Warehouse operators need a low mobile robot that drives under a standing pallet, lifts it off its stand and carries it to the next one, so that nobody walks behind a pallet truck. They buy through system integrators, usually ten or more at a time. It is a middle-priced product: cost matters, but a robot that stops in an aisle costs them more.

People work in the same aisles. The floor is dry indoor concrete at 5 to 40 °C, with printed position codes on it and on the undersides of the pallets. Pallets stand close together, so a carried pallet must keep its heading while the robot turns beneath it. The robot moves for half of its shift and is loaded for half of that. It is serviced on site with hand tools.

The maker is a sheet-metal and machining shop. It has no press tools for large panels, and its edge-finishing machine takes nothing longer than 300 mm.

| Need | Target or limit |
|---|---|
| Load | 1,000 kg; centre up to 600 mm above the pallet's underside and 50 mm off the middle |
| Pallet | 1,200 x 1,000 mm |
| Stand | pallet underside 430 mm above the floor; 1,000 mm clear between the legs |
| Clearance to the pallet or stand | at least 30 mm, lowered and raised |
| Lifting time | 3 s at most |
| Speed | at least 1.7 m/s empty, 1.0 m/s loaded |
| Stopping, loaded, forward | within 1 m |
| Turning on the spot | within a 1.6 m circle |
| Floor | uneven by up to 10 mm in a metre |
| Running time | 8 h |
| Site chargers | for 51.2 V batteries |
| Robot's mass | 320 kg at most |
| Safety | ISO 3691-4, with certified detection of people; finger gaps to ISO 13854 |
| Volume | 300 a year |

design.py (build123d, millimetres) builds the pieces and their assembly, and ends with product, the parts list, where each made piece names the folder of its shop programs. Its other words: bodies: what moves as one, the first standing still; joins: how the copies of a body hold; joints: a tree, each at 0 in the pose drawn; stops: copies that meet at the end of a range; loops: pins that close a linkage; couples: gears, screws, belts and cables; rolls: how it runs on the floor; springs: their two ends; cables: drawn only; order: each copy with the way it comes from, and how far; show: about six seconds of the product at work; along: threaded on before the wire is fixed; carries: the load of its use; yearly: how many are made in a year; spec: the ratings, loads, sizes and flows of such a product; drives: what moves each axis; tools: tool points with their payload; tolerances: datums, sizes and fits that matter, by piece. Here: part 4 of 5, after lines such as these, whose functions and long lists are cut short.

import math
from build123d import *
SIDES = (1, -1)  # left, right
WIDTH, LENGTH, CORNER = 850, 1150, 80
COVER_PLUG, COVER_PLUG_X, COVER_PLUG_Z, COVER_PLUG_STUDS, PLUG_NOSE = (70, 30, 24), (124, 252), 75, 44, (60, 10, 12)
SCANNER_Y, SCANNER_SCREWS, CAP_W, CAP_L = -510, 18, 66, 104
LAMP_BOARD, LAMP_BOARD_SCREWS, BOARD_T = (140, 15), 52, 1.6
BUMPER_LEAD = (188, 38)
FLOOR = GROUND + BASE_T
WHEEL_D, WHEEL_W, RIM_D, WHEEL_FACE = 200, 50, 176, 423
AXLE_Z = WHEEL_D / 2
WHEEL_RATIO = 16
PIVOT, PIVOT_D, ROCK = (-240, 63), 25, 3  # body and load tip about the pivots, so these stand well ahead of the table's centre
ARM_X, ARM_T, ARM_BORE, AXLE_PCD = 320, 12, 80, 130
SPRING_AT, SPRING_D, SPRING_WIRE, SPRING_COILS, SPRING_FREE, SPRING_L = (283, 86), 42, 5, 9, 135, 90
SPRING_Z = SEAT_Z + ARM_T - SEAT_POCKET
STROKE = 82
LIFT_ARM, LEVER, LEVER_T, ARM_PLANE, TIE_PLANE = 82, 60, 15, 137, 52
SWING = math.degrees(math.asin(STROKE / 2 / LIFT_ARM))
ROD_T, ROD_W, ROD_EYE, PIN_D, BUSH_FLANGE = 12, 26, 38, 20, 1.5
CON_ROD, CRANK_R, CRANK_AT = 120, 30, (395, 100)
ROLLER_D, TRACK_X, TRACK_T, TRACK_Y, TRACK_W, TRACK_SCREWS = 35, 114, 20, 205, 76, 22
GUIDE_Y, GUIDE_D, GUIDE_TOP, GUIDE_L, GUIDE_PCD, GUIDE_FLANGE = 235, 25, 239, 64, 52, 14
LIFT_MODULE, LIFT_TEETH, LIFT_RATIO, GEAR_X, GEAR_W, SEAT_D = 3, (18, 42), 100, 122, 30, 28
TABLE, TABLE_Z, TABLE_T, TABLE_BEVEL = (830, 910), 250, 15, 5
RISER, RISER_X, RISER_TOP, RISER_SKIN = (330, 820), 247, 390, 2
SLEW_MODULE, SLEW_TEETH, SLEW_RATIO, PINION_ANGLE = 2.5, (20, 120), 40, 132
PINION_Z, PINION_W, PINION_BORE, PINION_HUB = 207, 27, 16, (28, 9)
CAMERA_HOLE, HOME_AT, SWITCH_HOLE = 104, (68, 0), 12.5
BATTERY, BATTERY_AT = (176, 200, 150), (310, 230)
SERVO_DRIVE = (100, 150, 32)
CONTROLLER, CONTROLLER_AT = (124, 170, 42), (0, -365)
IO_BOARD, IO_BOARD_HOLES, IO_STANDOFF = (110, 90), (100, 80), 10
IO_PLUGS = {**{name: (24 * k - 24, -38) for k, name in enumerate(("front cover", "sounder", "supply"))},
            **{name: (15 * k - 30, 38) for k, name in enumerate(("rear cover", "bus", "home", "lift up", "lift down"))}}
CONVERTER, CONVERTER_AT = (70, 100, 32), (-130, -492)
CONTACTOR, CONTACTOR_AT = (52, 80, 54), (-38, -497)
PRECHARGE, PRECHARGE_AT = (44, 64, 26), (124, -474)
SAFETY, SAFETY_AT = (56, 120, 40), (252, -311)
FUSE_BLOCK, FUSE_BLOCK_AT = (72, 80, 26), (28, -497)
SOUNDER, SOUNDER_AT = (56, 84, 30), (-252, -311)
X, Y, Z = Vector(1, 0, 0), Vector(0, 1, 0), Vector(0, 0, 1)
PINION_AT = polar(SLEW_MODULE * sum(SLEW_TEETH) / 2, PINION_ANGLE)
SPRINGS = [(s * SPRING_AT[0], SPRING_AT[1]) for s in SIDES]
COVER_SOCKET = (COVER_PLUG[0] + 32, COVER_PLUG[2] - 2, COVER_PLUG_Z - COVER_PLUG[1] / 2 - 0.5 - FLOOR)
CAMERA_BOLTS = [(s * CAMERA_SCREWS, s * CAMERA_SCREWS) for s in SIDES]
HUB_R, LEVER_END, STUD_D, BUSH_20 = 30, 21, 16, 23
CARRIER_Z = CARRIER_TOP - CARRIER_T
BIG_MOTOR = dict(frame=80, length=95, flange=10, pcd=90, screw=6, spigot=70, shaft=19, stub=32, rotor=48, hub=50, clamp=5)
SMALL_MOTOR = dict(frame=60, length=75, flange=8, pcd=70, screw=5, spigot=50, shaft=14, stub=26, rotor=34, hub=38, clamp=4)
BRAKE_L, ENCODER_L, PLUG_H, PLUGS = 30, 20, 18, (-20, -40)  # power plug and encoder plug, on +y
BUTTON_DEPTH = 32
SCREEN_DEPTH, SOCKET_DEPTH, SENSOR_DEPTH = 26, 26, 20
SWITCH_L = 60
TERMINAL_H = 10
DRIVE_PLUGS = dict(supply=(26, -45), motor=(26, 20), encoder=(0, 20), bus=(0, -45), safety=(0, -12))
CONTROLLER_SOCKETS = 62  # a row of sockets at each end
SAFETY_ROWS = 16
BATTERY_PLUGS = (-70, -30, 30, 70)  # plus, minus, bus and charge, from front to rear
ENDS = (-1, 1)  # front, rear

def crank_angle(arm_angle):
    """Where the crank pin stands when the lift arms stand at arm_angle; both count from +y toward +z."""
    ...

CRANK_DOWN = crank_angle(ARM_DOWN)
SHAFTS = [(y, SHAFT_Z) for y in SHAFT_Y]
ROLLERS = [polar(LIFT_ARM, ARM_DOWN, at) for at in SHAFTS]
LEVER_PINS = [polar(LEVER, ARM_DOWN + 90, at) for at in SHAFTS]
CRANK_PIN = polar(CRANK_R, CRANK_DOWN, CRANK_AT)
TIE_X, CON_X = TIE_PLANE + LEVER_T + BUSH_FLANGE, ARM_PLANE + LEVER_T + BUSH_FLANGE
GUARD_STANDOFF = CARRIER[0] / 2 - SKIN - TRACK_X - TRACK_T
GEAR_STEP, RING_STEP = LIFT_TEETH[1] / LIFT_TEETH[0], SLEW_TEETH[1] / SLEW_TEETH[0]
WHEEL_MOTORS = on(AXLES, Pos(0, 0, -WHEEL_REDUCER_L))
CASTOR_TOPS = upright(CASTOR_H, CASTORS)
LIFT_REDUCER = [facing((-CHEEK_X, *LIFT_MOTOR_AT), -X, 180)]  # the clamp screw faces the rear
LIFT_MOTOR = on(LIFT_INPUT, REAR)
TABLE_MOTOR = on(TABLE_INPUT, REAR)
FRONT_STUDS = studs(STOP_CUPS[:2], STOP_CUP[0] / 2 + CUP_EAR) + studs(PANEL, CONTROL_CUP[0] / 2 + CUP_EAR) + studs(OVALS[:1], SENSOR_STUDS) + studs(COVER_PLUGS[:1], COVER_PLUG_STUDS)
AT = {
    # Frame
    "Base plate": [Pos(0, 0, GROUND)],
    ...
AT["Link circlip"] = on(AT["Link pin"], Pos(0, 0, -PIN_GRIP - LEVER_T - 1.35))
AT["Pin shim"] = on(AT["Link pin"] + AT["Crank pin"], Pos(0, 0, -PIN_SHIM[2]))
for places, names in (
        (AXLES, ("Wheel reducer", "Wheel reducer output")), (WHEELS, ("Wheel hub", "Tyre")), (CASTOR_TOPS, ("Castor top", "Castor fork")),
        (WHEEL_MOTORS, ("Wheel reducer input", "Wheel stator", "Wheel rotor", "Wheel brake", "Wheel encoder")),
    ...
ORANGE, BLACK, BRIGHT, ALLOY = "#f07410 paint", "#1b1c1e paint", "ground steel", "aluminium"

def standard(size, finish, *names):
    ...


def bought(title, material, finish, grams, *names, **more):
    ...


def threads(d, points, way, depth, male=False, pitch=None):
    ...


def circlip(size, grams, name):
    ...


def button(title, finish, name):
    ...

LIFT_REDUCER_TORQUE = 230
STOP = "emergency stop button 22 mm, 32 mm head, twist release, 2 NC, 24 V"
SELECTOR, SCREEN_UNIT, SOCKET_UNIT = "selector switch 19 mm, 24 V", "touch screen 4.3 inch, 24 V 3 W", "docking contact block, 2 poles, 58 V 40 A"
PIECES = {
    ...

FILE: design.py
    **bought("laser scanner 24 V 3 W, Ethernet, 3 m, with four inputs that select its field set, a warning field, and two self-resetting outputs for the protective field", "PC", "black plastic", 150, "Scanner", threads=threads(4, [(s * SCANNER_SCREWS, 0) for s in SIDES], Z, 8)),
    **bought("code-reading camera with ring light, 24 V 4 W, Ethernet, plain flange", "aluminium", "black anodised aluminium", 130, "Load camera"),
    **bought("code-reading camera with ring light, 24 V 4 W, Ethernet, tapped flange", "aluminium", "black anodised aluminium", 130, "Floor camera", threads=threads(4, CAMERA_BOLTS, Z, 6)),
    **bought("toughened glass disc 114 x 3, anti-reflective on both faces", "glass", "clear", 77, "Camera window"),
    **bought("infrared range sensor 24 V 1 W", "PC", "black plastic", 45, "Range sensor"),
    **bought("inductive proximity switch M12 x 1, 4 mm range, 24 V", "brass", "nickel", 30, "Lift switch", "Home switch", threads=threads(12, [(0, 0, 0)], -Z, SWITCH_L - 8, True, 1)),
    **bought("adhesive patch antenna 2.4 and 5 GHz", "FR4", "black plastic", 6, "Antenna"),
    **bought("self-adhesive safety edge 18 x 8, 24 V, with end resistor", "rubber EPDM", "black rubber", 170, "Bumper"),
    **bought(STOP, "PA6", "#f2c200 plastic", 16, "Stop button", threads=threads(22, [(0, 0, 0)], -Z, 13, True, 1.5)),
    **bought(STOP, "PA6", "#d21e1e plastic", 12, "Stop head"),
    **bought(STOP, "PA6", "grey plastic", 35, "Stop contacts", threads=threads(22, [(0, 0, 0)], -Z, 11, False, 1.5)),
    **button(SELECTOR, "chrome", "Selector"),
    **bought(SELECTOR, "PA6", "black plastic", 3, "Selector knob"),
    **button("key switch 19 mm, 24 V, with keys", "chrome", "Key switch"),
    **button("push button 19 mm, white, 24 V", "white plastic", "Start button"),
    **button("push button 19 mm, blue, 24 V", "#2437a8 plastic", "Reset button"),
    **bought(SCREEN_UNIT, "ABS", "#b9bdc4 plastic", 210, "Screen"),
    **bought(SCREEN_UNIT, "glass", "#a9c8f5 plastic", 15, "Screen glass"),
    **bought(SOCKET_UNIT, "PA6-GF30", "black plastic", 60, "Charging socket"),
    **bought(SOCKET_UNIT, "copper", "copper", 15, "Plus contact", "Minus contact"),
    **bought("self-adhesive edge trim for 6 mm plate, EPDM, 295 long", "rubber EPDM", "black rubber", 11, "Window trim"),
    **bought("self-adhesive edge trim for 6 mm plate, EPDM, 240 long", "rubber EPDM", "black rubber", 9, "Wall trim"),
    **bought("push-in cable sleeve for a 7 mm hole and a 4 mm lead, EPDM", "rubber EPDM", "black rubber", 0.3, "Lead bush"),
    # Fasteners
    **standard("ISO4762 M3x6", "zinc steel", "Board screw"),
    **standard("ISO4762 M3x8", "zinc steel", "Lamp board screw"),
    **standard("ISO4762 M4x6", "zinc steel", "Bridge screw, thread lock"),
    **standard("ISO4762 M4x8", "zinc steel", "Unit screw, nylon patch"),
    **standard("ISO4762 M4x12", "zinc steel", "Camera screw", "Table clamp screw"),
    **standard("ISO4762 M4x20", "zinc steel", "Lamp screw, nylon patch"),
    **standard("ISO4762 M5x16", "blackened steel", "Table motor screw", "Wheel clamp screw", "Lift clamp screw"),
    **standard("ISO4762 M5x10", "zinc steel", "Battery screw, thread lock"),
    **standard("ISO4762 M6x12", "blackened steel", "Keeper screw"),
    **standard("ISO4762 M6x16", "blackened steel", "Housing screw"),
    **standard("ISO4762 M6x20", "blackened steel", "Wheel motor screw", "Lift motor screw"),
    **standard("ISO4762 M6x25", "blackened steel", "Guide screw"),
    **standard("ISO4762 M8x16", "blackened steel", "Lift pinion screw, thread lock"),
    **standard("ISO4762 M8x20", "blackened steel", "Tie plate screw"),
    **standard("ISO4762 M8x25", "blackened steel", "Pinion housing screw"),
    **standard("ISO4762 M8x35", "blackened steel", "Axle screw"),
    **standard("ISO4762 M10x16", "blackened steel", "Castor screw, thread lock"),
    **standard("ISO4762 M10x20", "blackened steel", "Wheel screw, thread lock", "Shaft screw, thread lock"),
    **standard("ISO4762 M10x35", "blackened steel", "Ring screw"),
    **standard("ISO7380 M4x8", "zinc steel", "Tray screw", "Scanner screw"),
    **standard("ISO7380 M5x8", "zinc steel", "Riser screw"),
    **standard("ISO7380 M5x10", "zinc steel", "Deck screw", "Guard screw"),
    **standard("ISO7380 M6x12", "blackened steel", "Side screw", "Table pinion screw, thread lock"),
    **standard("ISO7380 M10x20", "zinc steel", "Riser bolt, thread lock"),
    **standard("ISO10642 M6x16", "blackened steel", "Post screw"),
    **standard("ISO10642 M6x20", "blackened steel", "Carrier screw", "Cheek screw", "Guide post screw"),
    **standard("ISO10642 M8x25", "blackened steel", "Track screw"),
    **standard("ISO10642 M8x35", "blackened steel", "Lift reducer screw"),
    **standard("ISO10642 M10x40", "zinc steel", "Table screw"),
    **standard("ISO4017 M8x20", "zinc steel", "Home target screw, thread lock"),
    **standard("ISO7040 M12", "zinc steel", "Spring nut"),
    **bought("flange nut M4, smooth, class 8, zinc plated", "steel, class 8", "zinc steel", 1.5, "Stud nut", threads=threads(4, [(0, 0, 0)], Z, 4.6)),
    **standard("ISO2338 8x16", BRIGHT, "Cheek dowel", "Ring dowel"),
    **bought("hexagon nut DIN 934 M16 x 1.5", "steel C45", "zinc steel", 30, "Roller nut", threads=threads(STUD_D, [(0, 0, 0)], Z, 13)),
    **bought("thin panel nut M12x1, hexagon 17, 4 thick, brass", "brass", "nickel", 5, "Lift switch nut", "Home switch nut", threads=threads(12, [(0, 0, 0)], Z, 4, False, 1)),
    **bought("thin panel nut M19x1, hexagon 22, 3 thick, brass", "brass", "nickel", 3, "Button nut", threads=threads(19, [(0, 0, 0)], Z, 3, False, 1)),
    **bought("projection weld stud M4 x 10, flange 11 x 1, steel 4.8, copper plated", "mild steel S235", "copper plated steel", 1.6, "Weld stud", threads=threads(4, [(0, 0, 2)], Z, 8, True)),
    **bought("male-female hexagon standoff M3 x 10 + 6, 5.5 across flats, brass", "brass", "brass", 2.2, "Board standoff",
             threads=threads(3, [(0, 0, 0)], -Z, 6, True) + threads(3, [(0, 0, IO_STANDOFF)], -Z, 6)),
    **bought("male-female hexagon standoff M5 x 27 + 8, 8 across flats, brass", "brass", "brass", 12, "Guard standoff", threads=threads(5, [(0, 0, 0)], -Z, 8, True) + threads(5, [(0, 0, GUARD_STANDOFF)], -Z, 10)),
    **standard("ISO7089 M8", "zinc steel", "Tie plate washer"),
    **standard("ISO7089 M16", "zinc steel", "Roller washer"),
    **bought("spacer sleeve 8.4 x 13 x 10, zinc steel", "mild steel", "zinc steel", 6, "Home target sleeve"),
    **bought("large washer DIN 440 M10, 34 x 3, zinc steel", "mild steel", "zinc steel", 19, "Shaft washer"),
    **bought("shim ring DIN 988, 20 x 28 x 1.5", "spring steel", "bright steel", 3.5, "Pin shim"),
    **bought("large or penny washer M8, 30 x 1.5, zinc steel", "mild steel", "zinc steel", 7.7, "Lift pinion washer"),
    **bought("large or penny washer M6, 25 x 1.5, zinc steel", "mild steel", "zinc steel", 5.4, "Table pinion washer"),
    **bought("parallel key DIN6885 A 5 x 5 x 32, steel C45", "steel C45", "bright steel", 6, "Table pinion key"),
    **bought("parallel key DIN6885 A 6 x 6 x 32, steel C45", "steel C45", "bright steel", 8.7, "Wheel key"),
    **bought("parallel key DIN6885 A 8 x 7 x 25, steel C45", "steel C45", "bright steel", 10, "Crank key"),
    **bought("parallel key DIN6885 A 8 x 7 x 56, steel C45", "steel C45", "bright steel", 24, "Lift pinion key"),
    **circlip("shaft circlip DIN 471 20 x 1.2, groove 19 x 1.3", 1.3, "Link circlip"),
    **circlip("shaft circlip DIN 471 25 x 1.2, groove 23.9 x 1.3", 1.9, "Pivot circlip"),
    **circlip("shaft circlip DIN 471 40 x 1.75, groove 37.5 x 1.85", 6, "Axle circlip"),
    **circlip("bore circlip DIN 472 68 x 2.5, groove 71 x 2.65", 16, "Housing circlip"),
    **circlip("bore circlip DIN 472 47 x 1.75, groove 49.5 x 1.85", 6, "Bearing circlip"),
}


def copy(name, *numbers):
    """The copies of a piece with these numbers, or all of them."""
    return [f"{name}-{k}" for k in numbers or range(1, len(AT[name]) + 1)]


def every(*names):
    return [c for name in names for c in copy(name)]


def share(k, *names, of=2):
    """The k-th of so many equal shares of each piece's copies: 0 is the left, or the front."""
    return [c for name in names for n in [len(AT[name]) // of] for c in copy(name)[k * n:(k + 1) * n]]


def place_of(name):
    piece, number = name.rsplit("-", 1)
    return AT[piece][int(number) - 1]


def axis_of(name):
    return [round(v, 4) + 0 for v in Plane(place_of(name)).z_dir]


def joined(how, parts, hosts):
    """Each of the parts to its host; the hosts share them evenly."""
    return [[part, hosts[k * len(hosts) // len(parts)], how] for k, part in enumerate(parts)]


def hinge(name, base, at, axis=X, **more):
    return {"name": name, "type": "hinge", "on": base, "moves": name, "at": list(at), "axis": list(axis), **more}


def step(copies, way, travel):
    return {"put": copies, "from": list(way), "travel": travel}


def reach(c, *moves):
    """A copy that comes in round a corner; the moves lead from its place outward."""
    return {"put": [c], "path": [list(move) for move in moves]}


def one_by_one(copies, way, travel):
    return [step([c], way, travel) for c in copies]


def axially(copies, travel, sense=1):
    """Each copy comes along its own z; those that come the same way share a step."""
    ways = {}
    for c in copies:
        ways.setdefault(tuple(sense * v for v in axis_of(c)), []).append(c)
    return [step(same, way, travel) for way, same in ways.items()]


def group(name, first, *steps):
    """Built aside on its first copy."""
    return {"group": name, "steps": [{"put": first}, *steps]}


HAND = ("left", "right")
CORNERS = ("front left", "front right", "rear left", "rear right")
MOTOR_PARTS = ("stator", "rotor", "brake", "encoder")
BODIES, JOINTS, COUPLES, LIMITS, LOOPS = {"frame": copy("Base plate")}, [], [], [], []

for k, (s, hand) in enumerate(zip(SIDES, HAND)):
    rocker, wheel, rotor, tie, con = (f"{hand} {part}" for part in ("rocker", "wheel", "wheel rotor", "tie rod", "connecting rod"))
    BODIES[rocker] = share(k, "Rocker arm", "Rocker hub", "Pivot bush", "Castor plate", "Spring seat", "Rocker pad", "Axle housing", "Axle seal", "Axle bearing", "Bearing spacer", "Housing circlip", "Axle screw",
                           "Wheel reducer", "Wheel stator", "Wheel brake", "Wheel encoder", "Wheel motor screw") + share(k, "Castor top", "Castor screw, thread lock", of=4)
    BODIES[wheel] = share(k, "Axle", "Axle bearing race", "Race spacer", "Axle circlip", "Wheel reducer output", "Wheel key", "Wheel hub", "Tyre", "Wheel screw, thread lock")
    BODIES[rotor] = share(k, "Wheel rotor", "Wheel reducer input", "Wheel clamp screw")
    BODIES[tie] = share(k, "Tie rod", "Tie rod bush")
    BODIES[con] = share(k, "Connecting rod", "Connecting rod bush")
    JOINTS += [hinge(rocker, "frame", (s * ARM_X, *PIVOT), range=[-ROCK, ROCK], holds_by="load"), hinge(wheel, rocker, (s * (WHEEL_FACE - WHEEL_W / 2), 0, AXLE_Z)),
               hinge(rotor, rocker, WHEEL_MOTORS[k].position)]
    COUPLES.append({"follows": rotor, "drive": wheel, "ratio": WHEEL_RATIO, "between": share(k, "Wheel reducer input", "Wheel reducer output"), "unit": True})
    LIMITS += [{"joint": rocker, "at": at, "between": [pad, f"Web-{k + 1}"]} for at, pad in zip((-ROCK, ROCK), share(k, "Rocker pad"))]

for k, corner in enumerate(CORNERS):
    swivel = f"{corner} swivel"
    BODIES[swivel] = copy("Castor fork", k + 1)
    JOINTS.append(hinge(swivel, f"{HAND[k]} rocker" if k < 2 else "frame", CASTOR_TOPS[k].position, Z))
    for letter, wheel in zip("ab", share(k, "Castor wheel", of=4)):
        BODIES[f"{corner} castor {letter}"] = [wheel]
        JOINTS.append(hinge(f"{corner} castor {letter}", swivel, place_of(wheel).position))

SHAFT_ENDS = ("Shaft bearing ball", "Shaft washer", "Shaft screw, thread lock")
BODIES.update({
    "carrier": every("Carrier plate", "Carrier rib", "Track block", "Track screw", "Guide housing", "Guide bush", "Guide screw", "Carrier screw", "Guard standoff", "Guard screw", "Carrier guard", "Gear guard", "Home switch",
                     "Table reducer", "Table stator", "Table brake", "Table encoder", "Table motor screw", "Slewing inner ring", "Ring dowel", "Ring screw", "Home switch nut"),
    "front shaft": share(0, "Lift shaft", "Tie lever", "Lift roller", "Roller washer", "Roller nut") + every("Lift arm") + share(0, "Link pin", "Link circlip", of=3)
    + copy("Pin shim", 1, 2) + [c for name in SHAFT_ENDS for c in copy(name, 1, 3)],
    "rear shaft": share(1, "Lift shaft", "Tie lever", "Lift roller", "Roller washer", "Roller nut") + every("Bell crank") + copy("Link pin", 3, 4, 5, 6) + copy("Link circlip", 3, 4, 5, 6)
    + copy("Pin shim", 3, 4, 5, 6) + [c for name in SHAFT_ENDS for c in copy(name, 2, 4)],
    "crank": every("Crankshaft", "Crank bearing race", "Crank key", "Crank", "Crank gear", "Crank pin") + copy("Pin shim", 7, 8),
    "lift pinion": every("Lift reducer output", "Lift pinion", "Pinion bearing race", "Lift pinion key", "Lift pinion washer", "Lift pinion screw, thread lock"),
    "lift rotor": every("Lift rotor", "Lift reducer input", "Lift clamp screw"),
    "table": every("Slewing gear ring", "Table ring", "Table", "Table screw", "Camera window", "Home target screw, thread lock", "Home target sleeve",
                   "Riser base", "Riser rib", "Riser bar", "Riser hood", "Riser mat", "Riser screw", "Riser bolt, thread lock"),
    "table pinion": every("Table reducer output", "Table pinion", "Table pinion key", "Table pinion washer", "Table pinion screw, thread lock"),
    "table rotor": every("Table rotor", "Table reducer input", "Table clamp screw"),
})
JOINTS += [
    {"name": "lift", "type": "slide", "on": "frame", "moves": "carrier", "at": [0, GUIDE_Y, CARRIER_Z - GUIDE_L / 2], "axis": list(Z), "range": [0, STROKE]},
    hinge("table", "carrier", (0, 0, TABLE_Z), Z), hinge("table pinion", "carrier", (*PINION_AT, PINION_Z), Z), hinge("table rotor", "carrier", TABLE_MOTOR[0].position),
    hinge("crank", "frame", (0, *CRANK_AT)), hinge("lift pinion", "frame", LIFT_REDUCER[0].position), hinge("lift rotor", "frame", LIFT_MOTOR[0].position),
    hinge("front shaft", "frame", (0, *SHAFTS[0])), hinge("rear shaft", "frame", (0, *SHAFTS[1])),
]

for s, hand in zip(SIDES, HAND):
    JOINTS += [hinge(f"{hand} tie rod", "rear shaft", (s * (TIE_X + ROD_T / 2), *LEVER_PINS[1])), hinge(f"{hand} connecting rod", "crank", (s * (CON_X + ROD_T / 2), *CRANK_PIN))]
    LOOPS += [{"between": [f"{hand} tie rod", "front shaft"], "at": [s * (TIE_X + ROD_T / 2), *LEVER_PINS[0]], "axis": list(X)},
              {"between": [f"{hand} connecting rod", "rear shaft"], "at": [s * (CON_X + ROD_T / 2), *LEVER_PINS[1]], "axis": list(X)}]
LOOPS += [{"type": "slot", "between": ["carrier", shaft], "at": [TRACK_X + TRACK_T / 2, *at], "axis": list(X), "along": list(Y)} for shaft, at in zip(("front shaft", "rear shaft"), ROLLERS)]
COUPLES += [
    {"follows": "lift pinion", "drive": "crank", "ratio": -GEAR_STEP, "between": every("Lift pinion", "Crank gear")},
    {"follows": "lift rotor", "drive": "lift pinion", "ratio": LIFT_RATIO, "between": every("Lift reducer input", "Lift reducer output"), "unit": True},
    {"follows": "table pinion", "drive": "table", "ratio": -RING_STEP, "between": every("Table pinion", "Slewing gear ring")},
    {"follows": "table rotor", "drive": "table pinion", "ratio": SLEW_RATIO, "between": every("Table reducer input", "Table reducer output"), "unit": True},
]
LIMITS.append({"joint": "lift", "at": 0, "between": ["Track block-1", "Lift pad-1"]})

JOINS = [
    *joined("weld", every("Web", "Cross wall", "Pivot wall", "Pivot lug", "Pivot rib", "Sill", "Shelf leg", "Shelf gusset", "Bumper rail"), every("Base plate")),
    *[[web, wall, "weld"] for web in every("Web") for wall in every("Cross wall", "Pivot wall")],
    *joined("weld", every("Pivot lug"), every("Pivot wall")), *joined("weld", every("Pivot rib"), every("Pivot lug")), *joined("weld", every("Pivot rib"), every("Web")),
    *joined("weld", every("Shelf gusset"), every("Web")), *joined("weld", every("Shelf gusset"), every("Castor shelf")),
    *joined("weld", every("Tie ledge"), every("Web")), *joined("weld", every("Tie ledge"), every("Shelf gusset")),
    *joined("weld", every("Post socket"), every("Sill")), *joined("weld", every("Carrier rib"), every("Carrier plate")),
    *joined("weld", every("Spring post", "Spring rib"), every("Base plate")), *joined("weld", every("Spring rib"), every("Web")), *joined("weld", every("Spring seat"), every("Rocker arm")),
    *joined("weld", every("Castor shelf"), every("Web")), *joined("weld", every("Castor shelf"), every("Shelf leg")),
    *joined("weld", every("Rocker hub"), every("Rocker arm")), *joined("weld", every("Castor plate"), every("Rocker arm")),
    *joined("weld", every("Lift arm", "Bell crank"), every("Lift shaft")), *joined("weld", every("Tie lever"), every("Lift shaft")),
    *joined("weld", every("Riser rib"), every("Riser base")), *joined("weld", every("Riser bar"), every("Riser base")), ["Gear guard-1", "Carrier guard-1", "weld"],
    *[[f"{end} {a}-1", f"{end} {b}-1", "weld"] for end in ("Front", "Rear") for a, b in (("deck", "wall"), ("hood", "deck"))], ["Scanner cap-1", "Front hood-1", "weld"],
    *joined("weld", every("Well collar"), every("Front hood", "Rear hood")), *joined("weld", every("Lamp bracket"), every("Front wall", "Rear wall")),
    *[["Front wall-1" if k < len(FRONT_STUDS) else "Rear wall-1", stud, "weld"] for k, stud in enumerate(every("Weld stud"))],
    *joined("glue", every("Window pane"), every("Front wall", "Rear wall")), *joined("glue", every("Oval window"), every("Front wall", "Rear wall")),
    *joined("glue", every("Antenna"), copy("Window pane", 5, 6)), *joined("glue", every("Bumper"), every("Bumper rail")),
    *joined("glue", every("Tyre"), every("Wheel hub")), *joined("glue", every("Window trim"), every("Web")), *joined("glue", every("Wall trim"), every("Cross wall", "Pivot wall")),
    *joined("glue", every("Well lip"), every("Front hood", "Rear hood")), *joined("glue", every("Camera window"), every("Table")),
    *joined("glue", every("Pinion bearing"), every("Gear cheek", "Pinion housing")),
    *joined("glue", every("Lift pad"), copy("Sill", 1, 2, 1, 2)), *joined("glue", every("Rocker pad"), every("Castor plate")), *joined("glue", every("Riser mat"), every("Riser hood")),
    # Bushes, seals and dowels are sold oversize for H7 bores, and drawn at their nominal size
    *joined("press", every("Pivot bush"), every("Rocker hub")), *joined("press", every("Guide bush"), every("Guide housing")),
    *joined("press", every("Tie rod bush"), every("Tie rod")), *joined("press", every("Connecting rod bush"), every("Connecting rod")),
    *joined("press", every("Axle seal"), every("Axle housing")), *joined("press", every("Axle bearing race"), every("Axle")),
    *joined("press", every("Crank bearing"), every("Crank cheek", "Gear cheek")), *joined("press", every("Pinion bearing race"), every("Lift pinion")),
    *joined("press", every("Crank bearing race", "Crank", "Crank gear"), every("Crankshaft")), *joined("press", every("Crank pin"), every("Crank", "Crank gear")),
    *joined("press", every("Cheek dowel"), every("Base plate")), *joined("press", every("Ring dowel"), every("Carrier plate")), *joined("press", every("Lead bush"), every("Bumper rail")),
    *joined("clamp", every("Wheel reducer input", "Lift reducer input", "Table reducer input"), every("Wheel rotor", "Lift rotor", "Table rotor")),
]


def rocker_steps(k):
    out, side = X * SIDES[k], lambda *names: share(k, *names)
    inner, outer = side("Axle bearing", "Axle bearing race")[::2], side("Axle bearing", "Axle bearing race")[1::2]
    # The axle stands on its flange with the housing over it; each bearing is pressed on by its inner ring, and slides in the housing.
    sealed = group(f"{HAND[k]} housing", side("Axle housing"), step(side("Axle seal"), out, 10))
    axle = group(f"{HAND[k]} axle", side("Axle"), step([f"@{HAND[k]} housing"], -out, 70), step(outer, -out, 70), step(side("Race spacer"), -out, 55), step(side("Bearing spacer"), -out, 55),
                 step(inner, -out, 35), step(side("Housing circlip"), -out, 20), step(side("Axle circlip"), -out, 20))
    gearmotor = group(f"{HAND[k]} gearmotor", side("Wheel reducer", "Wheel reducer output", "Wheel reducer input"), *axially(side("Wheel key"), 10),
                      step(side(*[f"Wheel {part}" for part in MOTOR_PARTS]), -out, 40), *axially(side("Wheel motor screw"), 25), *axially(side("Wheel clamp screw"), 55))
    return [sealed, axle, gearmotor,
            group(f"{HAND[k]} rocker", side("Rocker arm"), step(side("Rocker hub"), out, 25), step(side("Castor plate", "Spring seat"), -out, 20), *axially(side("Pivot bush", "Rocker pad"), 25),
                  step([f"@{HAND[k]} axle"], out, 20), step([f"@{HAND[k]} gearmotor"], -out, 60), *axially(side("Axle screw"), 40)),
            step([f"@{HAND[k]} rocker"], out, 340), step(side("Pivot circlip"), out, 10), *one_by_one(side("Rocker spring", "Spring cap", "Spring nut"), Z, 150),
            group(f"{HAND[k]} wheel", side("Wheel hub"), step(side("Tyre"), out, 55)), step([f"@{HAND[k]} wheel"], out, 60), *axially(side("Wheel screw, thread lock"), 35)]


def shaft_steps(k, arms):
    name = ("front shaft", "rear shaft")[k]
    return [group(name, share(k, "Lift shaft"), *[step([c], X * s, 130) for pair in (share(k, "Tie lever"), every(arms)) for s, c in zip(SIDES, pair)],
                  *axially(share(k, "Lift roller"), 35), *axially(share(k, "Roller washer"), 20), *axially(share(k, "Roller nut"), 20)), step([f"@{name}"], Z, 170)]


def bushed(name, bushes, k, of, travel):
    return group(f"{name.lower()} {k + 1}", copy(name, k + 1), *axially(share(k, bushes, of=of), travel))


def housing_steps(k, c):
    """A housing goes onto its shaft with the bearing in it."""
    way, clip = axis_of(c), copy("Bearing circlip")[k:k + 1]
    return [group(f"shaft housing {k + 1}", [c], step(share(k, "Shaft bearing", "Shaft bearing ball", of=4), way, 40), *axially(clip, 20)), step([f"@shaft housing {k + 1}"], way, 35)]


def cover_steps(k, end, fitted):
    """A cover is welded and coated, and takes what sits in its wall from the inside."""
    wall_studs = every("Weld stud")[len(FRONT_STUDS):] if k else every("Weld stud")[:len(FRONT_STUDS)]
    stop_steps = [s for head, body in zip(share(k, "Stop head"), share(k, "Stop button")) for s in [step([body, head], axis_of(body), 50)]]
    return [step(every(f"{end} deck"), Z, 60), step(every(f"{end} hood"), Z, 60), step(share(k, "Well collar"), -Y * ENDS[k], 290), step(share(k, "Lamp bracket"), -Z, 45),
            *axially(wall_studs, 10), *axially(share(k, "Window pane", "Oval window"), 10, -1),
            *axially(share(k, "Stop cup", "Range sensor", "Cover plug"), 15, -1), *[s for unit in fitted for s in axially(every(*unit), 15, -1)], *axially([c.replace("Weld stud", "Stud nut") for c in wall_studs], 10),
            *stop_steps, *axially(share(k, "Stop contacts"), 15, -1), *[step([f"@lamp {2 * k + n}"], -Z, 25) for n in (1, 2)], *axially(share(k, "Lamp screw, nylon patch"), 25)]


ORDER = [
    {"put": every("Base plate")}, step(every("Cross wall", "Pivot wall"), Z, 20), step(every("Web"), Z, 130),
    *[step(every(name), Z, 20) for name in ("Sill", "Post socket", "Spring post", "Spring rib", "Pivot lug", "Pivot rib", "Shelf gusset", "Shelf leg", "Castor shelf", "Tie ledge", "Bumper rail", "Lift pad", "Cheek dowel")],
    step(every("Wall trim"), Z, 10), *axially(every("Window trim"), 10), *axially(every("Lead bush"), 6),
    *axially(every("Pivot pin"), 260), step(every("Keeper"), Z, 45), *[reach(c, Vector(axis_of(c)) * 22, Z * 180) for c in every("Keeper screw")],
    # Lift linkage
    *shaft_steps(0, "Lift arm"), *shaft_steps(1, "Bell crank"),
    *[s for k, c in enumerate(every("Shaft housing", "Floating housing")) for s in housing_steps(k, c)],
    *axially(every("Housing screw", "Shaft washer"), 20), *axially(every("Shaft screw, thread lock"), 35),
    *[s for k in range(2) for s in (bushed("Tie rod", "Tie rod bush", k, 2, 15), step([f"@tie rod {k + 1}"], Y, 480))],
    *[group(f"pin {k + 1}", [c], *axially(copy("Pin shim", k + 1), 50, -1)) for k, c in enumerate(every("Link pin", "Crank pin"))],
    *[reach(f"@pin {k + 1}", Vector(axis_of(c)) * 37, Y * 8, Z * 160) for k, c in enumerate(copy("Link pin", 1, 2, 3, 4))], *axially(copy("Link circlip", 1, 2, 3, 4), 6, -1),
    # Crank drive
    *[bushed("Connecting rod", "Connecting rod bush", k, 2, 15) for k in range(2)],
    group("pinion", every("Lift pinion"), step(share(0, "Pinion bearing", "Pinion bearing race"), X, 15)),
    group("crank drive", every("Crankshaft"), *[step(share(k, "Crank bearing", "Crank bearing race"), X * s, 55) for k, s in enumerate(SIDES)],
          step(every("Crank cheek"), X, 55), step(every("Gear cheek"), -X, 55), step(every("Lift reducer", "Lift reducer output", "Lift reducer input"), X, 75), *axially(every("Lift reducer screw"), 40),
          *axially(every("Crank key", "Lift pinion key"), 10), step(["@pinion"], -X, 65), step(every("Crank"), X, 35), step(every("Crank gear"), -X, 50),
          step(share(1, "Pinion bearing", "Pinion bearing race"), -X, 15), *one_by_one(every("Pinion housing", "Lift pinion washer", "Lift pinion screw, thread lock"), -X, 55),
          *axially(every("Pinion housing screw"), 65),
          *[s for k, s in enumerate(SIDES) for s in (step([f"@connecting rod {k + 1}"], X * s, 15), step([f"@pin {7 + k}"], X * s, 47))],
          step(every(*[f"Lift {part}" for part in MOTOR_PARTS]), X, 40), *axially(every("Lift motor screw"), 25), *axially(every("Lift clamp screw"), 55)),
    reach("@crank drive", Z * 12, Y * 22, Z * 170), *axially(every("Cheek screw"), 30),
    *[step([f"@pin {5 + k}"], X * s, 57) for k, s in enumerate(SIDES)], *axially(copy("Link circlip", 5, 6), 6, -1),
    *[step(every(name), Z, 25) for name in ("Tie plate", "Tie plate washer", "Tie plate screw")],
    # Running gear
    *rocker_steps(0), *rocker_steps(1),
    *[step(share(k, "Castor top", "Castor fork", "Castor wheel", of=4), -Z, 85) for k in range(4)], *axially(every("Castor screw, thread lock"), 20),
    # Cameras, carrier and slewing drive
    group("cameras", every("Camera bridge"), step(every("Floor camera"), -Z, 110), step(every("Load camera"), Z, 10), *axially(every("Camera screw"), 15)),
    step(["@cameras"], Z, 180), *axially(every("Bridge screw, thread lock"), 10), step(every("Guide post"), Z, 15), *axially(every("Guide post screw"), 30),
    *axially(every("Track block"), 25, -1), *axially(every("Guard standoff"), 10),
    *[bushed("Guide housing", "Guide bush", k, 2, 90) for k in range(2)],
    group("table drive", every("Table reducer", "Table reducer output", "Table reducer input"), step(every(*[f"Table {part}" for part in MOTOR_PARTS]), X, 30),
          *axially(every("Table motor screw"), 20), *axially(every("Table clamp screw"), 45), *axially(every("Table pinion key"), 6)),
    group("carrier", every("Carrier plate"), *[step([c], X * s, 10) for s, c in zip(SIDES, every("Carrier rib"))],
          *[step([f"@guide housing {k + 1}"], -Z, 10) for k in range(2)], step(["@table drive"], -Z, 45), *axially(copy("Guide screw", 1, 4) + every("Carrier screw"), 30),
          step(every("Ring dowel"), Z, 15), step(every("Home switch"), Z, 30), *axially(every("Home switch nut"), 40)),
    # Each guide housing hangs loose on one screw until it has found its post. It is pushed toward the middle, so that all its play lies outward, and tightened from above.
    step(["@carrier"], Z, 135), *axially(every("Track screw") + copy("Guide screw", 2, 3, 5, 6), 30),
    group("guard", every("Carrier guard"), step(every("Gear guard"), Z, 10)), step(["@guard"], Z, 90), *axially(every("Guard screw"), 35),
    *one_by_one(every("Table pinion", "Table pinion washer", "Table pinion screw, thread lock"), Z, 40),
    step(every("Slewing inner ring", "Slewing gear ring"), Z, 40), *axially(every("Ring screw"), 40),
    # Electrics; the harness is laid and tied after the trays
    step(every("Battery", "Servo drive", "Controller", "Converter", "Contactor", "Precharge unit", "Fuse block", "Sounder", "Cover socket"), Z, 60),
    reach("Safety controller-1", Z * 10, Y * 7 - X * 5, Z * 180),  # its outer foot passes the tail of a castor plate
    *axially(every("Battery screw, thread lock", "Unit screw, nylon patch"), 15),
    *one_by_one(copy("Lift switch nut", 3, 4), Z, 150), *axially(every("Lift switch"), 15, -1), step(copy("Lift switch nut", 1, 2), X, 55),
    *[step(every(name), Z, 10) for name in ("Board standoff", "IO board", "Board screw", "Cable tray")], *axially(every("Tray screw"), 12),
    # Posts, lamps, bumpers and covers
    step(every("Front side post", "Rear side post", "Front deck post", "Rear deck post"), Z, 20), *axially(every("Post screw"), 20),
    *[step(share(k, "Bumper"), Y * e, 190) for k, e in enumerate(ENDS)],
    *[group(f"lamp {k + 1}", copy("Lamp lens", k + 1), *axially(copy("Lamp board", k + 1), 10, -1), *axially(share(k, "Lamp board screw", of=4), 12)) for k in range(4)],
    group("front cover", every("Front wall"), *cover_steps(0, "Front", [["Control cup"]]), step(every("Scanner cap"), Z, 10),
          step(every("Selector", "Selector knob"), -Y, 60), step(every("Key switch", "Start button", "Reset button"), -Y, 60), *axially(every("Button nut"), 35),
          step(every("Scanner"), -Y, 70), *axially(every("Scanner screw"), 12), step(share(0, "Well lip"), Z, 10)),
    group("rear cover", every("Rear wall"), *cover_steps(1, "Rear", [["Screen", "Screen glass"], ["Charging socket", "Plus contact", "Minus contact"]]), *axially(every("Antenna"), 10, -1),
          step(share(1, "Well lip"), Z, 10)),
    # Each cover is wired on the bench to its one plug, which mates as the cover is set down.
    # For service the table stays on, and the lift may be down: a cover is raised 16, which unplugs it, and drawn off lengthwise. With the lift up, a pack is raised 120, drawn back 100, and comes out at the side.
    step(["@front cover"], Z, 240), step(["@rear cover"], Z, 240), *axially(every("Side screw", "Deck screw"), 15),
    # Table and risers
    group("table", every("Table"), *axially(every("Camera window"), 15), *one_by_one(every("Home target sleeve", "Home target screw, thread lock"), -Z, 25)),
    step(every("Table ring"), Z, 20), step(["@table"], Z, 20), *axially(every("Table screw"), 45),
    *[s for k in range(2) for s in (group(f"{HAND[k]} riser", share(k, "Riser base"), step(share(k, "Riser rib", "Riser bar"), Z, 20), step(share(k, "Riser hood"), Z, 140),
                                          *axially(share(k, "Riser screw"), 12), step(share(k, "Riser mat"), Z, 10)), step([f"@{HAND[k]} riser"], Z, 20))],
    *axially(every("Riser bolt, thread lock"), 20),
]


# ---------------------------------------------------------------- harness

BEND = 3.7  # radius of a cable's bends, in diameters


def spot(name, x, y, z):
    """A point of a copy, from its own coordinates."""
    return (place_of(name) * Pos(x, y, z)).position


def on_top(name, size, x, y):
    return spot(name, x, y, size[2] + TERMINAL_H)


def pack(k, plug):
    return Vector(SIDES[k] * (BATTERY_AT[0] - 57), BATTERY_AT[1] + BATTERY_PLUGS[plug], FLOOR + BATTERY[2] + 9)


def fuse(row, k):
    """Row -1 has the seven terminals of packs, contactor and converter, row 1 the four of the drives."""
    return on_top("Fuse block-1", FUSE_BLOCK, 10 * (k - 3) if row < 0 else 16 * (k - 1.5), 16 * row)


def drive(k, plug):
    return on_top(f"Servo drive-{k}", SERVO_DRIVE, *DRIVE_PLUGS[plug])


def socket(row, k):
    return on_top("Controller-1", CONTROLLER, 10 * k, row * CONTROLLER_SOCKETS)


def header(name):
    return spot("IO board-1", *IO_PLUGS[name], BOARD_T)


def safety(row, k):
    """Row -1 is the front one; k counts from the web outward."""
    return on_top("Safety controller-1", SAFETY, row * SAFETY_ROWS, 40 - 16 * k)


def cover_plug(end, row, k):
    """On the inner face of a cover's plug; row 1 is the upper one, and k counts toward the left."""
    return spot(f"Cover plug-{end + 1}", -ENDS[end] * 14 * k, 7 * row, -COVER_PLUG[2])


def cover_socket(end, row, k):
    return spot(f"Cover socket-{end + 1}", 14 * k, -ENDS[end] * COVER_SOCKET[1] / 2, 17 + 6 * row)


def motor_plug(name, m, k, x):
    """On the side of a motor's power (0) or encoder (1) plug, or with x = 0 on its top."""
    return spot(name, 14 * x, m["frame"] / 2 + (10 if x else PLUG_H), PLUGS[k])


def lie(d, corners, body):
    """Points and directions along straight runs with round bends."""
    corners = [Vector(c) for c in corners]
    ways = [(b - a).normalized() for a, b in zip(corners, corners[1:])]
    marks = [(corners[0], ways[0])]
    for corner, before, after in zip(corners[1:], ways, ways[1:]):
        back = BEND * d * math.tan(math.radians(before.get_angle(after)) / 2)
        marks += [(corner - before * back, before), (corner + after * back, after)]
    marks.append((corners[-1], ways[-1]))
    return [[body, [round(v, 2) for v in p], [round(v, 3) for v in way]] for k, (p, way) in enumerate(marks) if k == 0 or (p - marks[k - 1][0]).length > 0.5]


def cable(d, colour, *corners, then=None):
    """Tied to the frame along its corners. then: a moving body and the corners on it; between the two runs the cable hangs free."""
    return {"d": d, "finish": f"{colour} rubber", "through": lie(d, corners, "frame") + (lie(d, then[1:], then[0]) if then else [])}


CABLES = [
    # Power
    cable(6.5, "red", pack(0, 0), (193, 160, 189), (193, -284, 189), (193, -368, 105), (38, -368, 105), (38, -513, 105), fuse(-1, 4)),  # left pack, plus
    cable(6.5, "black", pack(0, 1), (193, 200, 189), (193, 160, 189), (193, 144, 205), (193, -268, 205), (165, -296, 205), (165, -296, 129), (165, -472, 129), (28, -472, 129),
          (28, -513, 89), fuse(-1, 3)),  # left pack, minus
    cable(6.5, "red", pack(1, 0), (-193, 160, 189), (-193, -256, 189), (-193, -296, 149), (-193, -452, 149), (-193, -480, 121), (-97, -480, 121), (-65, -513, 121),
          (8, -513, 121), fuse(-1, 1)),  # right pack, plus
    cable(6.5, "black", pack(1, 1), (-193, 200, 189), (-193, 160, 189), (-193, 144, 205), (-193, -252, 205), (-193, -300, 157), (-193, -456, 157), (-193, -484, 129),
          (-93, -484, 129), (-65, -513, 129), (18, -513, 129), fuse(-1, 2)),  # right pack, minus
    cable(9, "red", fuse(-1, 6), (58, -513, 144), (-56, -481, 144), on_top("Contactor-1", CONTACTOR, -18, 16)),  # main fuse to the contactor
    cable(9, "red", on_top("Contactor-1", CONTACTOR, 10, 16), (-28, -481, 130), (48, -513, 130), fuse(-1, 5)),  # contactor to the fuses of the drives
    cable(5, "red", on_top("Contactor-1", CONTACTOR, 22, 20), (-16, -477, 118), (8, -501, 118), (76, -501, 118), (92, -484, 118), (124, -484, 118),
          on_top("Precharge unit-1", PRECHARGE, 0, -10)),  # precharge unit across the contactor's terminals, 2 cores
    cable(11, "black", fuse(1, 3), (52, -481, 118), (52, -369, 118), (152, -369, 118), (276, -245, 118), (276, -180, 118), drive(1, "supply")),  # left wheel drive, 2 cores
    cable(11, "black", fuse(1, 0), (4, -481, 122), (-76, -401, 122), (-136, -401, 122), (-220, -317, 122), (-220, -145, 122), (-276, -90, 122), drive(2, "supply")),  # right wheel drive, 2 cores
    cable(8, "black", fuse(1, 2), (36, -481, 94), (0, -481, 130), (0, -405, 130), (146, -405, 130), drive(3, "supply")),  # lift drive, 2 cores
    cable(7, "black", fuse(1, 1), (20, -481, 102), (-20, -441, 102), (-56, -441, 102), (-94, -405, 102), drive(4, "supply")),  # table drive, 2 cores
    cable(5, "black", fuse(-1, 0), (-2, -513, 94), (-26, -537, 94), (-126, -537, 94), (-150, -512, 94), on_top("Converter-1", CONVERTER, -20, -20)),  # converter, 48 V
    cable(4, "black", on_top("Converter-1", CONVERTER, -20, 14), (-150, -478, 112), (-94, -478, 112), (-42, -427, 112), (-20, -427, 112), socket(-1, -2)),  # controller, 24 V
    cable(4, "black", on_top("Converter-1", CONVERTER, -20, 20), (-150, -472, 104), (-82, -403, 104), (24, -403, 104), header("supply")),  # IO board, 24 V
    cable(5, "black", on_top("Converter-1", CONVERTER, -20, 26), (-150, -466, 100), (-46, -362, 100), (178, -362, 100), (212, -327, 100), safety(-1, 0)),  # safety controller, 24 V
    cable(7, "red", cover_socket(1, 1, 2), (-224, 496, 53), (-224, 496, 113), (-224, 420, 189), (112, 420, 189), (232, 300, 189), pack(0, 3)),  # left pack, charge, 2 cores
    cable(7, "red", cover_socket(1, 1, 0), (-252, 508, 53), (-252, 508, 97), (-252, 480, 125), (-252, 392, 125), (-220, 360, 125), (-220, 360, 189), (-220, 300, 189),
          pack(1, 3)),  # right pack, charge, 2 cores
    cable(4, "grey", on_top("Converter-1", CONVERTER, -20, 0), (-150, -492, 88), (-110, -532, 88), (-74, -532, 88), (-26, -532, 41), (96, -532, 41), cover_socket(0, -1, -2)),  # key switch to the converter
    # Motors
    cable(9, "orange", drive(1, "motor"), drive(1, "motor") + Z * 20, then=("left rocker", (220, -30, 150), motor_plug("Wheel stator-1", BIG_MOTOR, 0, -1))),  # left wheel motor and brake
    cable(6, "green", drive(1, "encoder"), drive(1, "encoder") + Z * 20, then=("left rocker", (200, -30, 150), motor_plug("Wheel stator-1", BIG_MOTOR, 1, -1))),  # left wheel encoder
    cable(9, "orange", drive(2, "motor"), drive(2, "motor") + Z * 20, then=("right rocker", (-220, -30, 150), motor_plug("Wheel stator-2", BIG_MOTOR, 0, 1))),  # right wheel motor and brake
    cable(6, "green", drive(2, "encoder"), drive(2, "encoder") + Z * 20, then=("right rocker", (-200, -30, 150), motor_plug("Wheel stator-2", BIG_MOTOR, 1, 1))),  # right wheel encoder
    cable(9, "orange", drive(3, "motor"), (146, -340, 88), (146, -312, 116), (146, -312, 148), (202, -312, 204), (202, 344, 204), (226, 368, 204), (226, 400, 204),
          (226, 432, 172), (226, 485, 172), (106, 485, 172), (82, 485, 196), (30, 485, 196), motor_plug("Lift stator-1", BIG_MOTOR, 0, 0)),  # lift motor and brake
    cable(6, "green", drive(3, "encoder"), (120, -340, 84), (120, -304, 120), (120, -313, 212), (212, -313, 212), (212, -280, 212), (212, -250, 200), (212, 324, 200),
          (212, 348, 189), (184, 376, 189), (184, 444, 184), (92, 444, 184), (50, 485, 184), motor_plug("Lift stator-1", BIG_MOTOR, 1, 0)),  # lift encoder
    cable(7, "orange", drive(4, "motor"), (-94, -340, 110), (-94, -298, 110), (-94, -250, 158), (-94, -86, 158), (-54, -46, 158), (-54, 84, 158), (-54, 84, 90),
          then=("carrier", motor_plug("Table stator-1", SMALL_MOTOR, 0, -1) - Z * 53, motor_plug("Table stator-1", SMALL_MOTOR, 0, -1))),  # table motor and brake
    cable(6, "green", drive(4, "encoder"), (-120, -340, 88), (-104, -340, 104), (-104, -340, 138), (-104, -270, 138), (-104, -250, 156), (-104, 84, 156), (-42, 84, 156), (-42, 84, 90),
          then=("carrier", motor_plug("Table stator-1", SMALL_MOTOR, 1, -1) - Z * 53, motor_plug("Table stator-1", SMALL_MOTOR, 1, -1))),  # table encoder
    # From the safety controller
    cable(5.5, "yellow", safety(1, 4), (276, -295, 108), (276, -215, 108), (250, -191, 108), (250, -147, 108), drive(1, "safety")),  # left wheel drive: quick stop, torque off, brake release and wheel speed
    cable(5.5, "yellow", safety(1, 0), (212, -295, 104), (180, -327, 104), (132, -279, 104), (-144, -279, 104), (-164, -299, 104), (-188, -299, 104), (-216, -299, 132),
          (-216, -123, 132), (-250, -123, 96), drive(2, "safety")),  # right wheel drive: quick stop, torque off, brake release and wheel speed
    cable(4, "yellow", safety(1, 1), (228, -295, 100), (172, -351, 100), (120, -351, 100), (120, -372, 80), drive(3, "safety")),  # lift drive: quick stop and torque off
    cable(4, "yellow", safety(1, 2), (244, -295, 104), (244, -347, 104), (212, -347, 104), (196, -347, 88), (-96, -347, 88), (-120, -372, 88), drive(4, "safety")),  # table drive: quick stop and torque off
    cable(4, "yellow", safety(-1, 1), (228, -327, 96), (228, -367, 96), (-32, -367, 96), (-32, -455, 96), (-32, -475, 116), (-32, -491, 116), (-52, -513, 116),
          on_top("Contactor-1", CONTACTOR, -14, -16)),  # contactor: coil and mirror contact
    cable(4, "yellow", safety(-1, 2), (244, -327, 100), (204, -327, 100), (172, -327, 68), (172, -443, 68), (172, -464, 88), (124, -464, 88),
          on_top("Precharge unit-1", PRECHARGE, 0, 10)),  # precharge relay
    cable(7, "yellow", safety(-1, 3), (260, -327, 116), (208, -327, 116), (152, -383, 116), (152, -427, 116), (152, -427, 53), cover_socket(0, 1, 2)),  # front cover: stop buttons, scanner's outputs and field selection, reset and selector
    cable(5, "yellow", safety(1, 3), (260, -295, 104), (200, -295, 104), (200, -295, 196), (200, 453, 196), (176, 453, 172), (-176, 453, 172), (-176, 453, 64),
          (-176, 525, 64), (-200, 525, 41), (-238, 525, 41), cover_socket(1, -1, 1)),  # rear cover: stop buttons
    cable(4, "yellow", safety(-1, 5), (292, -327, 96), (272, -307, 96), (220, -307, 96), (192, -307, 68), (160, -307, 68), (160, -475, 68), (188, -475, 38),
          (BUMPER_LEAD[0], -LENGTH / 2, BUMPER_LEAD[1])),  # front safety edge
    cable(4, "yellow", safety(1, 5), (292, -295, 92), (292, -271, 116), (268, -271, 116), (204, -271, 180), (204, 349, 180), (-76, 349, 180), (-188, 461, 180),
          (-188, 461, 60), (-188, 541, 60), (-188, 561, 38), (-BUMPER_LEAD[0], LENGTH / 2, BUMPER_LEAD[1])),  # rear safety edge
    # From the controller
    cable(4, "violet", socket(1, 4), (40, -303, 98), (40, -283, 118), (160, -283, 118), (192, -315, 118), (250, -255, 118), (250, -215, 118), (250, -180, 82), drive(1, "bus")),  # left wheel drive, CAN
    cable(4, "violet", socket(1, -4), (-40, -303, 122), (-116, -303, 122), (-132, -319, 122), (-168, -319, 122), (-212, -275, 122), (-212, -90, 122), (-250, -90, 82),
          drive(2, "bus")),  # right wheel drive, CAN
    cable(4, "violet", socket(-1, 4), (40, -427, 98), (60, -405, 98), (120, -405, 98), drive(3, "bus")),  # lift drive, CAN
    cable(4, "violet", socket(-1, -5), (-50, -427, 94), (-50, -405, 114), (-120, -405, 114), drive(4, "bus")),  # table drive, CAN
    cable(4, "violet", socket(-1, 5), (50, -427, 102), (70, -427, 122), (70, -379, 122), (154, -379, 122), (206, -327, 122), (250, -327, 122), (276, -327, 94), safety(-1, 4)),  # safety controller, CAN
    cable(4, "violet", socket(1, 5), (50, -303, 98), (190, -303, 98), (190, -303, 138), (190, -259, 182), (190, 205, 182), (190, 237, 214), (190, 260, 189), pack(0, 2)),  # left pack, CAN
    cable(4, "violet", socket(1, -5), (-50, -303, 102), (-106, -303, 102), (-186, -303, 182), (-186, -303, 206), (-186, 260, 206), (-210, 260, 206), (-226, 260, 189),
          pack(1, 2)),  # right pack, CAN
    cable(4, "violet", socket(-1, 1), (10, -427, 114), (10, -351, 114), (-15, -327, 114), header("bus")),  # IO board, CAN
    cable(5, "blue", socket(1, 1), (10, -303, 94), (46, -303, 130), (46, -191, 130), (46, -159, 162), (46, -51, 162), (46, -51, 123), (0, -51, 123),
          spot("Load camera-1", 0, -25, 17)),  # load camera
    cable(5, "blue", socket(1, -1), (-10, -303, 130), (34, -259, 130), (34, -259, 46), (34, -99, 46), (54, -79, 46), (54, -47, 46), (12, -47, 87),
          spot("Floor camera-1", 17, -12, 17)),  # floor camera
    cable(6, "blue", socket(-1, 3), (30, -427, 114), (30, -467, 114), (62, -499, 114), (62, -499, 53), (110, -499, 53), cover_socket(0, 1, -1)),  # front cover: scanner and range sensor
    cable(6, "blue", socket(1, -3), (-30, -303, 102), (-30, -275, 130), (-78, -275, 130), (-118, -315, 130), (-202, -315, 130), (-202, -263, 182), (-202, 337, 182),
          (-230, 337, 154), (-266, 337, 154), (-266, 369, 122), (-266, 505, 122), (-266, 505, 41), cover_socket(1, -1, -1)),  # rear cover: screen and range sensor
    cable(5, "black", socket(1, -2), (-20, -303, 138), (-92, -303, 138), (-136, -303, 182), (-176, -303, 182), (-212, -267, 182), (-212, 337, 182), (-280, 337, 182),
          (-280, 337, 150), (-280, 365, 122), (-280, 525, 122), (-280, 525, 53), cover_socket(1, 1, -2)),  # rear cover: both antennas
    # From the IO board
    cable(5, "white", header("front cover"), (-24, -403, 104), (16, -443, 104), (16, -443, 41), (96, -443, 41), (96, -527, 41), (138, -527, 41), cover_socket(0, -1, 1)),  # front cover: lamps and start button
    cable(4, "white", header("rear cover"), (-30, -327, 92), (-30, -311, 108), (-30, -311, 132), (-90, -311, 132), (-138, -311, 180), (-186, -311, 180), (-218, -279, 180),
          (-218, 297, 180), (-218, 313, 196), (-218, 349, 196), (-218, 425, 120), (-218, 501, 120), (-218, 501, 41), (-252, 533, 41), cover_socket(1, -1, 0)),  # rear cover: lamps
    cable(4, "grey", header("lift down"), (30, -327, 100), (54, -327, 100), (78, -327, 76), (158, -327, 76), (202, -283, 76), (254, -283, 76), (282, -283, 104),
          (282, -201, 104), (257, -201, 79), spot("Lift switch-1", 0, 0, -SWITCH_L)),  # lift down
    cable(4, "grey", header("lift up"), (15, -327, 104), (35, -307, 104), (143, -307, 104), (163, -307, 124), (179, -307, 124), (199, -287, 124), (199, -263, 124),
          (251, -263, 124), (251, -201, 124), (251, -201, 161), spot("Lift switch-2", 0, 0, -SWITCH_L)),  # lift up
    cable(4, "grey", header("home"), (0, -327, 128), (52, -327, 128), (52, -200, 128), (52, -172, 156), (52, -52, 156), (52, -52, 75),
          then=("carrier", (54, 0, 75), (54, 0, 140), (*HOME_AT, 160), spot("Home switch-1", 0, 0, -SWITCH_L))),  # table home
    cable(4, "grey", header("sounder"), (0, -403, 104), (-24, -379, 104), (-44, -379, 104), (-72, -379, 76), (-72, -331, 76), (-232, -331, 76),
          spot("Sounder-1", -20, -20, SOUNDER[2])),  # sounder
    # In the front cover
    cable(4, "yellow", cover_plug(0, 1, 2), (152, -534, 82), (180, -534, 109), (196, -534, 109), (220, -508.5, 109), spot("Stop contacts-1", -10.5, 0, -30)),  # front stop button, 4 cores
    cable(4, "yellow", cover_plug(0, -1, -1), (110, -526, 68), (110, -526, 160), (-290, -526, 160), (-358.5, -458, 160), (-358.5, -458, 116),
          spot("Stop contacts-2", 10.5, 0, -30)),  # front side stop button, 4 cores
    cable(4, "grey", cover_plug(0, 1, 1), (138, -526, 82), (118, -526, 102), (118, -526, 158), (94, -502, 158), (-249, -502, 158), (-249, -502, 110),
          spot("Selector-1", 0, 0, -BUTTON_DEPTH)),  # selector
    cable(4, "grey", cover_plug(0, 1, 0), (124, -518, 82), (124, -518, 110), (108, -518, 126), (108, -518, 158), (-211, -518, 158), (-211, -498, 138), (-211, -498, 110),
          spot("Key switch-1", 0, 0, -BUTTON_DEPTH)),  # key switch
    cable(4, "grey", cover_plug(0, 1, -1), (110, -534, 82), (110, -534, 158), (-126, -534, 158), (-150, -534, 134), (-150, -502, 134), (-173, -502, 110),
          spot("Start button-1", 0, 0, -BUTTON_DEPTH)),  # start button
    cable(4, "grey", cover_plug(0, 1, -2), (96, -534, 82), (96, -534, 150), (-104, -534, 150), (-135, -502, 150), (-135, -502, 110),
          spot("Reset button-1", 0, 0, -BUTTON_DEPTH)),  # reset button
    cable(6, "blue", cover_plug(0, -1, 1), (138, -522, 68), (86, -522, 68), (86, -566, 112), (26, -566, 112), (0, -566, 140), (0, -510, 140), spot("Scanner-1", 0, 0, 0)),  # scanner: supply, Ethernet, field outputs and field selection
    cable(4, "grey", cover_plug(0, -1, -2), (96, -534, 68), (60, -534, 68), (60, -560.5, 96), (30, -560.5, 96), spot("Range sensor-1", 30, 10, -13)),  # front range sensor
    cable(4, "white", cover_plug(0, -1, 2), (152, -534, 68), (172, -534, 88), (328, -534, 88), (360, -534, 57.5), (360, -476.6, 57.5), spot("Lamp board-1", 0, 0, 0)),  # front left lamp
    cable(4, "white", cover_plug(0, -1, 0), (124, -534, 68), (124, -514, 88), (80, -514, 88), (80, -570, 88), (-68, -570, 88), (-100, -570, 57.5), (-356, -570, 57.5),
          (-356, -476.6, 57.5), spot("Lamp board-2", 0, 0, 0)),  # front right lamp
    # In the rear cover
    cable(5, "black", cover_plug(1, 1, 2), (-224, 530, 82), (-196, 530, 110), (-196, 530, 162), (-168, 559.5, 162), (-10, 559.5, 162), spot("Charging socket-1", -18, 19, -14)),  # docking contact, minus
    cable(5, "red", cover_plug(1, 1, 1), (-238, 526, 82), (-186, 526, 82), (-186, 559.5, 114), (-186, 559.5, 154), (-46, 559.5, 154), spot("Charging socket-1", 18, 19, -14)),  # docking contact, plus
    cable(4, "yellow", cover_plug(1, -1, -1), (-266, 530, 68), (-286, 530, 88), (-286, 530, 134), (-266, 508.5, 134), spot("Stop contacts-3", 10.5, 0, -30)),  # rear stop button, 4 cores
    cable(4, "yellow", cover_plug(1, -1, 1), (-238, 534, 68), (-238, 490, 112), (-238, 490, 200), (-206, 458, 200), (358.5, 458, 200), (358.5, 458, 140),
          spot("Stop contacts-4", 10.5, 0, -30)),  # rear side stop button, 4 cores
    cable(5, "blue", cover_plug(1, 1, 0), (-252, 526, 82), (-216, 526, 118), (-216, 526, 198), (216, 526, 198), (216, 526, 154), spot("Screen-1", -30, 10, -SCREEN_DEPTH)),  # screen
    cable(4, "grey", cover_plug(1, -1, 2), (-224, 534, 68), (-196, 534, 96), (-196, 570, 96), (-176, 570, 75), (-100, 570, 75), (-84, 555.5, 75),
          spot("Range sensor-2", 46, 0, -18)),  # rear range sensor
    cable(3, "black", cover_plug(1, 1, -1), (-266, 534, 82), (-266, 534, 198), (290, 534, 198), (390, 434, 198), (390, 277, 198), (417.5, 277, 170),
          spot("Antenna-1", 0, 5, -4)),  # left antenna
    cable(3, "black", cover_plug(1, 1, -2), (-280, 534, 82), (-280, 534, 198), (-417.5, 398, 198), (-417.5, 277, 198), spot("Antenna-2", 0, 5, -4)),  # right antenna
    cable(4, "white", cover_plug(1, -1, -2), (-280, 534, 68), (-304, 534, 92), (-304, 566, 92), (-356, 566, 92), (-356, 566, 57.5), (-356, 476.6, 57.5),
          spot("Lamp board-3", 0, 0, 0)),  # rear right lamp
    cable(4, "white", cover_plug(1, -1, 0), (-252, 526, 68), (-212, 526, 68), (-212, 566, 68), (-180, 566, 36), (-160, 566, 57.5), (356, 566, 57.5), (356, 476.6, 57.5),
          spot("Lamp board-4", 0, 0, 0)),  # rear left lamp
]

MOTOR_RPM, BIG_TORQUE, SMALL_TORQUE, OVERLOAD = 3000, 3.2, 1.27, 3
REDUCER_OVERLOAD, REDUCER_YIELD, GEAR_YIELD = 1.5, 0.94, 0.96
PAYLOAD = 1000
WHEEL_TORQUE = round(BIG_TORQUE * WHEEL_RATIO * REDUCER_YIELD)
TABLE_TORQUE = round(SMALL_TORQUE * SLEW_RATIO * RING_STEP * REDUCER_YIELD * GEAR_YIELD)
# The reducer, not the motor, limits the lift. Its force is least at mid-stroke, and a tenth is lost in the bushes.
LIFT_FORCE = round(LIFT_REDUCER_TORQUE * GEAR_STEP * GEAR_YIELD * 0.9 / (CRANK_R * LIFT_ARM / LEVER / 1000), -2)
LIFT_SPEED = round(STROKE * 6 * MOTOR_RPM / LIFT_RATIO / GEAR_STEP / (CRANK_DOWN - crank_angle(180 - SWING)))

product = {
    "name": "Under-ride lifting robot, 1000 kg",
    "yearly": 300,
    "pieces": PIECES,
    "bodies": BODIES,
    "joins": JOINS,
    "joints": JOINTS,
    "stops": LIMITS,
    "loops": LOOPS,
    "couples": COUPLES,
    "springs": [{"copy": f"Rocker spring-{k + 1}", "from": [f"{hand} rocker", [*SPRINGS[k], SPRING_Z]], "to": ["frame", [*SPRINGS[k], SPRING_Z + SPRING_L]]} for k, hand in enumerate(HAND)],

    "drives": [
        *[{"joint": f"{hand} wheel", "by": share(k, "Wheel stator", "Wheel rotor"), "rated": WHEEL_TORQUE, "peak": OVERLOAD * WHEEL_TORQUE, "speed": 6 * MOTOR_RPM / WHEEL_RATIO, "brake": True}
          for k, hand in enumerate(HAND)],
        {"joint": "lift", "by": every("Lift stator", "Lift rotor"), "rated": LIFT_FORCE, "peak": REDUCER_OVERLOAD * LIFT_FORCE, "speed": LIFT_SPEED, "brake": True},
        {"joint": "table", "by": every("Table stator", "Table rotor"), "rated": TABLE_TORQUE, "peak": REDUCER_OVERLOAD * TABLE_TORQUE, "speed": 6 * MOTOR_RPM / SLEW_RATIO / RING_STEP, "brake": True},
    ],
    "tools": [{"on": "Table-1", "at": [0, 0, RISER_TOP], "payload_kg": PAYLOAD}],
    "rolls": {"along": list(-Y), "wheels": [[f"{hand} wheel", f"Tyre-{k + 1}"] for k, hand in enumerate(HAND)]
              + [[f"{corner} castor {letter}", wheel] for k, corner in enumerate(CORNERS) for letter, wheel in zip("ab", share(k, "Castor wheel", of=4))]},
    "carries": [{"on": every("Riser mat"), "newtons": 9.81 * PAYLOAD}],
    # 51.2 V: two packs in parallel, each 60 A and 100 A for 10 s, on 10 mm2 leads to the fuse block; 150 A main fuse and 200 A contactor on 25 mm2.
    #   Drives 1 and 2: wheel motors (each 25 A, 75 A peak), 80 A fuse and 2 x 10 mm2. Drive 3: lift motor (29 A at the reducer's peak), 40 A and 2 x 4 mm2.
    #   Drive 4: table motor (11 A, 17 A peak), 20 A and 2 x 2.5 mm2. Each motor cable has the phases and the brake pair from the drive's 24 V brake output;
    #   each encoder has its own cable to its drive. The packs charge through the docking contacts, 58 V 20 A each; a hand charger there wakes flat ones.
    #   Before the contactor closes, the precharge unit fills the drives' capacitors through 22 ohm for 1 s, at 2.6 A at most.
    # 24 V: converter, 10 A, fused ahead of the contactor; the key switches it on, and with it the whole robot. The controller feeds and reads scanner, cameras,
    #   screen, range sensors and antennas, and has drives, packs, safety controller and IO board on CAN. The IO board reads start button, lift switches
    #   and home switch, and drives lamps and sounder.
    # Emergency stop, 24 V: the safety controller reads both contacts of the four stop buttons and both safety edges. Any of them starts a quick stop on the motors:
    #   1.5 m/s2 forward when empty, and 1.2 loaded, which asks a friction of 0.34 of the floor with the tonne on. Backward, where no scanner looks, the robot only creeps to its dock at 0.3 m/s,
    #   and stops at 1 m/s2 (0.29). After 1.5 s both torque-off channels of every drive and the contactor open, and the spring brakes close at rest.
    #   This stop is latched until the reset button is pressed, and that only counts while the contactor's mirror contact reports it open.
    #   Reset only arms the drives: whoever presses it stands in the scanner's field, and the protective stop holds until they have left.
    # Protective stop: the scanner's two outputs start the same quick stop, but latch nothing, and the contactor stays closed. The safety controller watches the standstill
    #   on the encoder outputs of both wheel drives, and takes the torque off if a wheel moves. When the field has been clear for 2 s, the sounder warns and the robot goes on.
    #   The safety controller selects the field by wheel speed, on four lines: 0.25 m long to 0.3 m/s, 1 m to 1.2 m/s, 2.15 m above (0.2 s of delay, 1.2 m/s2 and 0.15 m to spare).
    #   A warning field half as long again slows the robot first, over Ethernet. At a pallet stand the controller asks for a fourth field, 0.25 m long and as wide as the
    #   bumpers, which passes between the legs; the safety controller grants it only under 0.3 m/s. No field is ever muted.
    #   With the selector at "push" and the reset button held, the safety controller keeps torque off and feeds the wheel brakes through the drives' release inputs.
    #   Loaded, the drives are set to 1.2 m/s, so that the brakes alone take 0.46 kJ each if the supply fails.
    # Power cables are thin-wall cores in braided sleeves. Each cable is one line here, without its plugs and its ties
    "cables": CABLES,
    "order": ORDER,
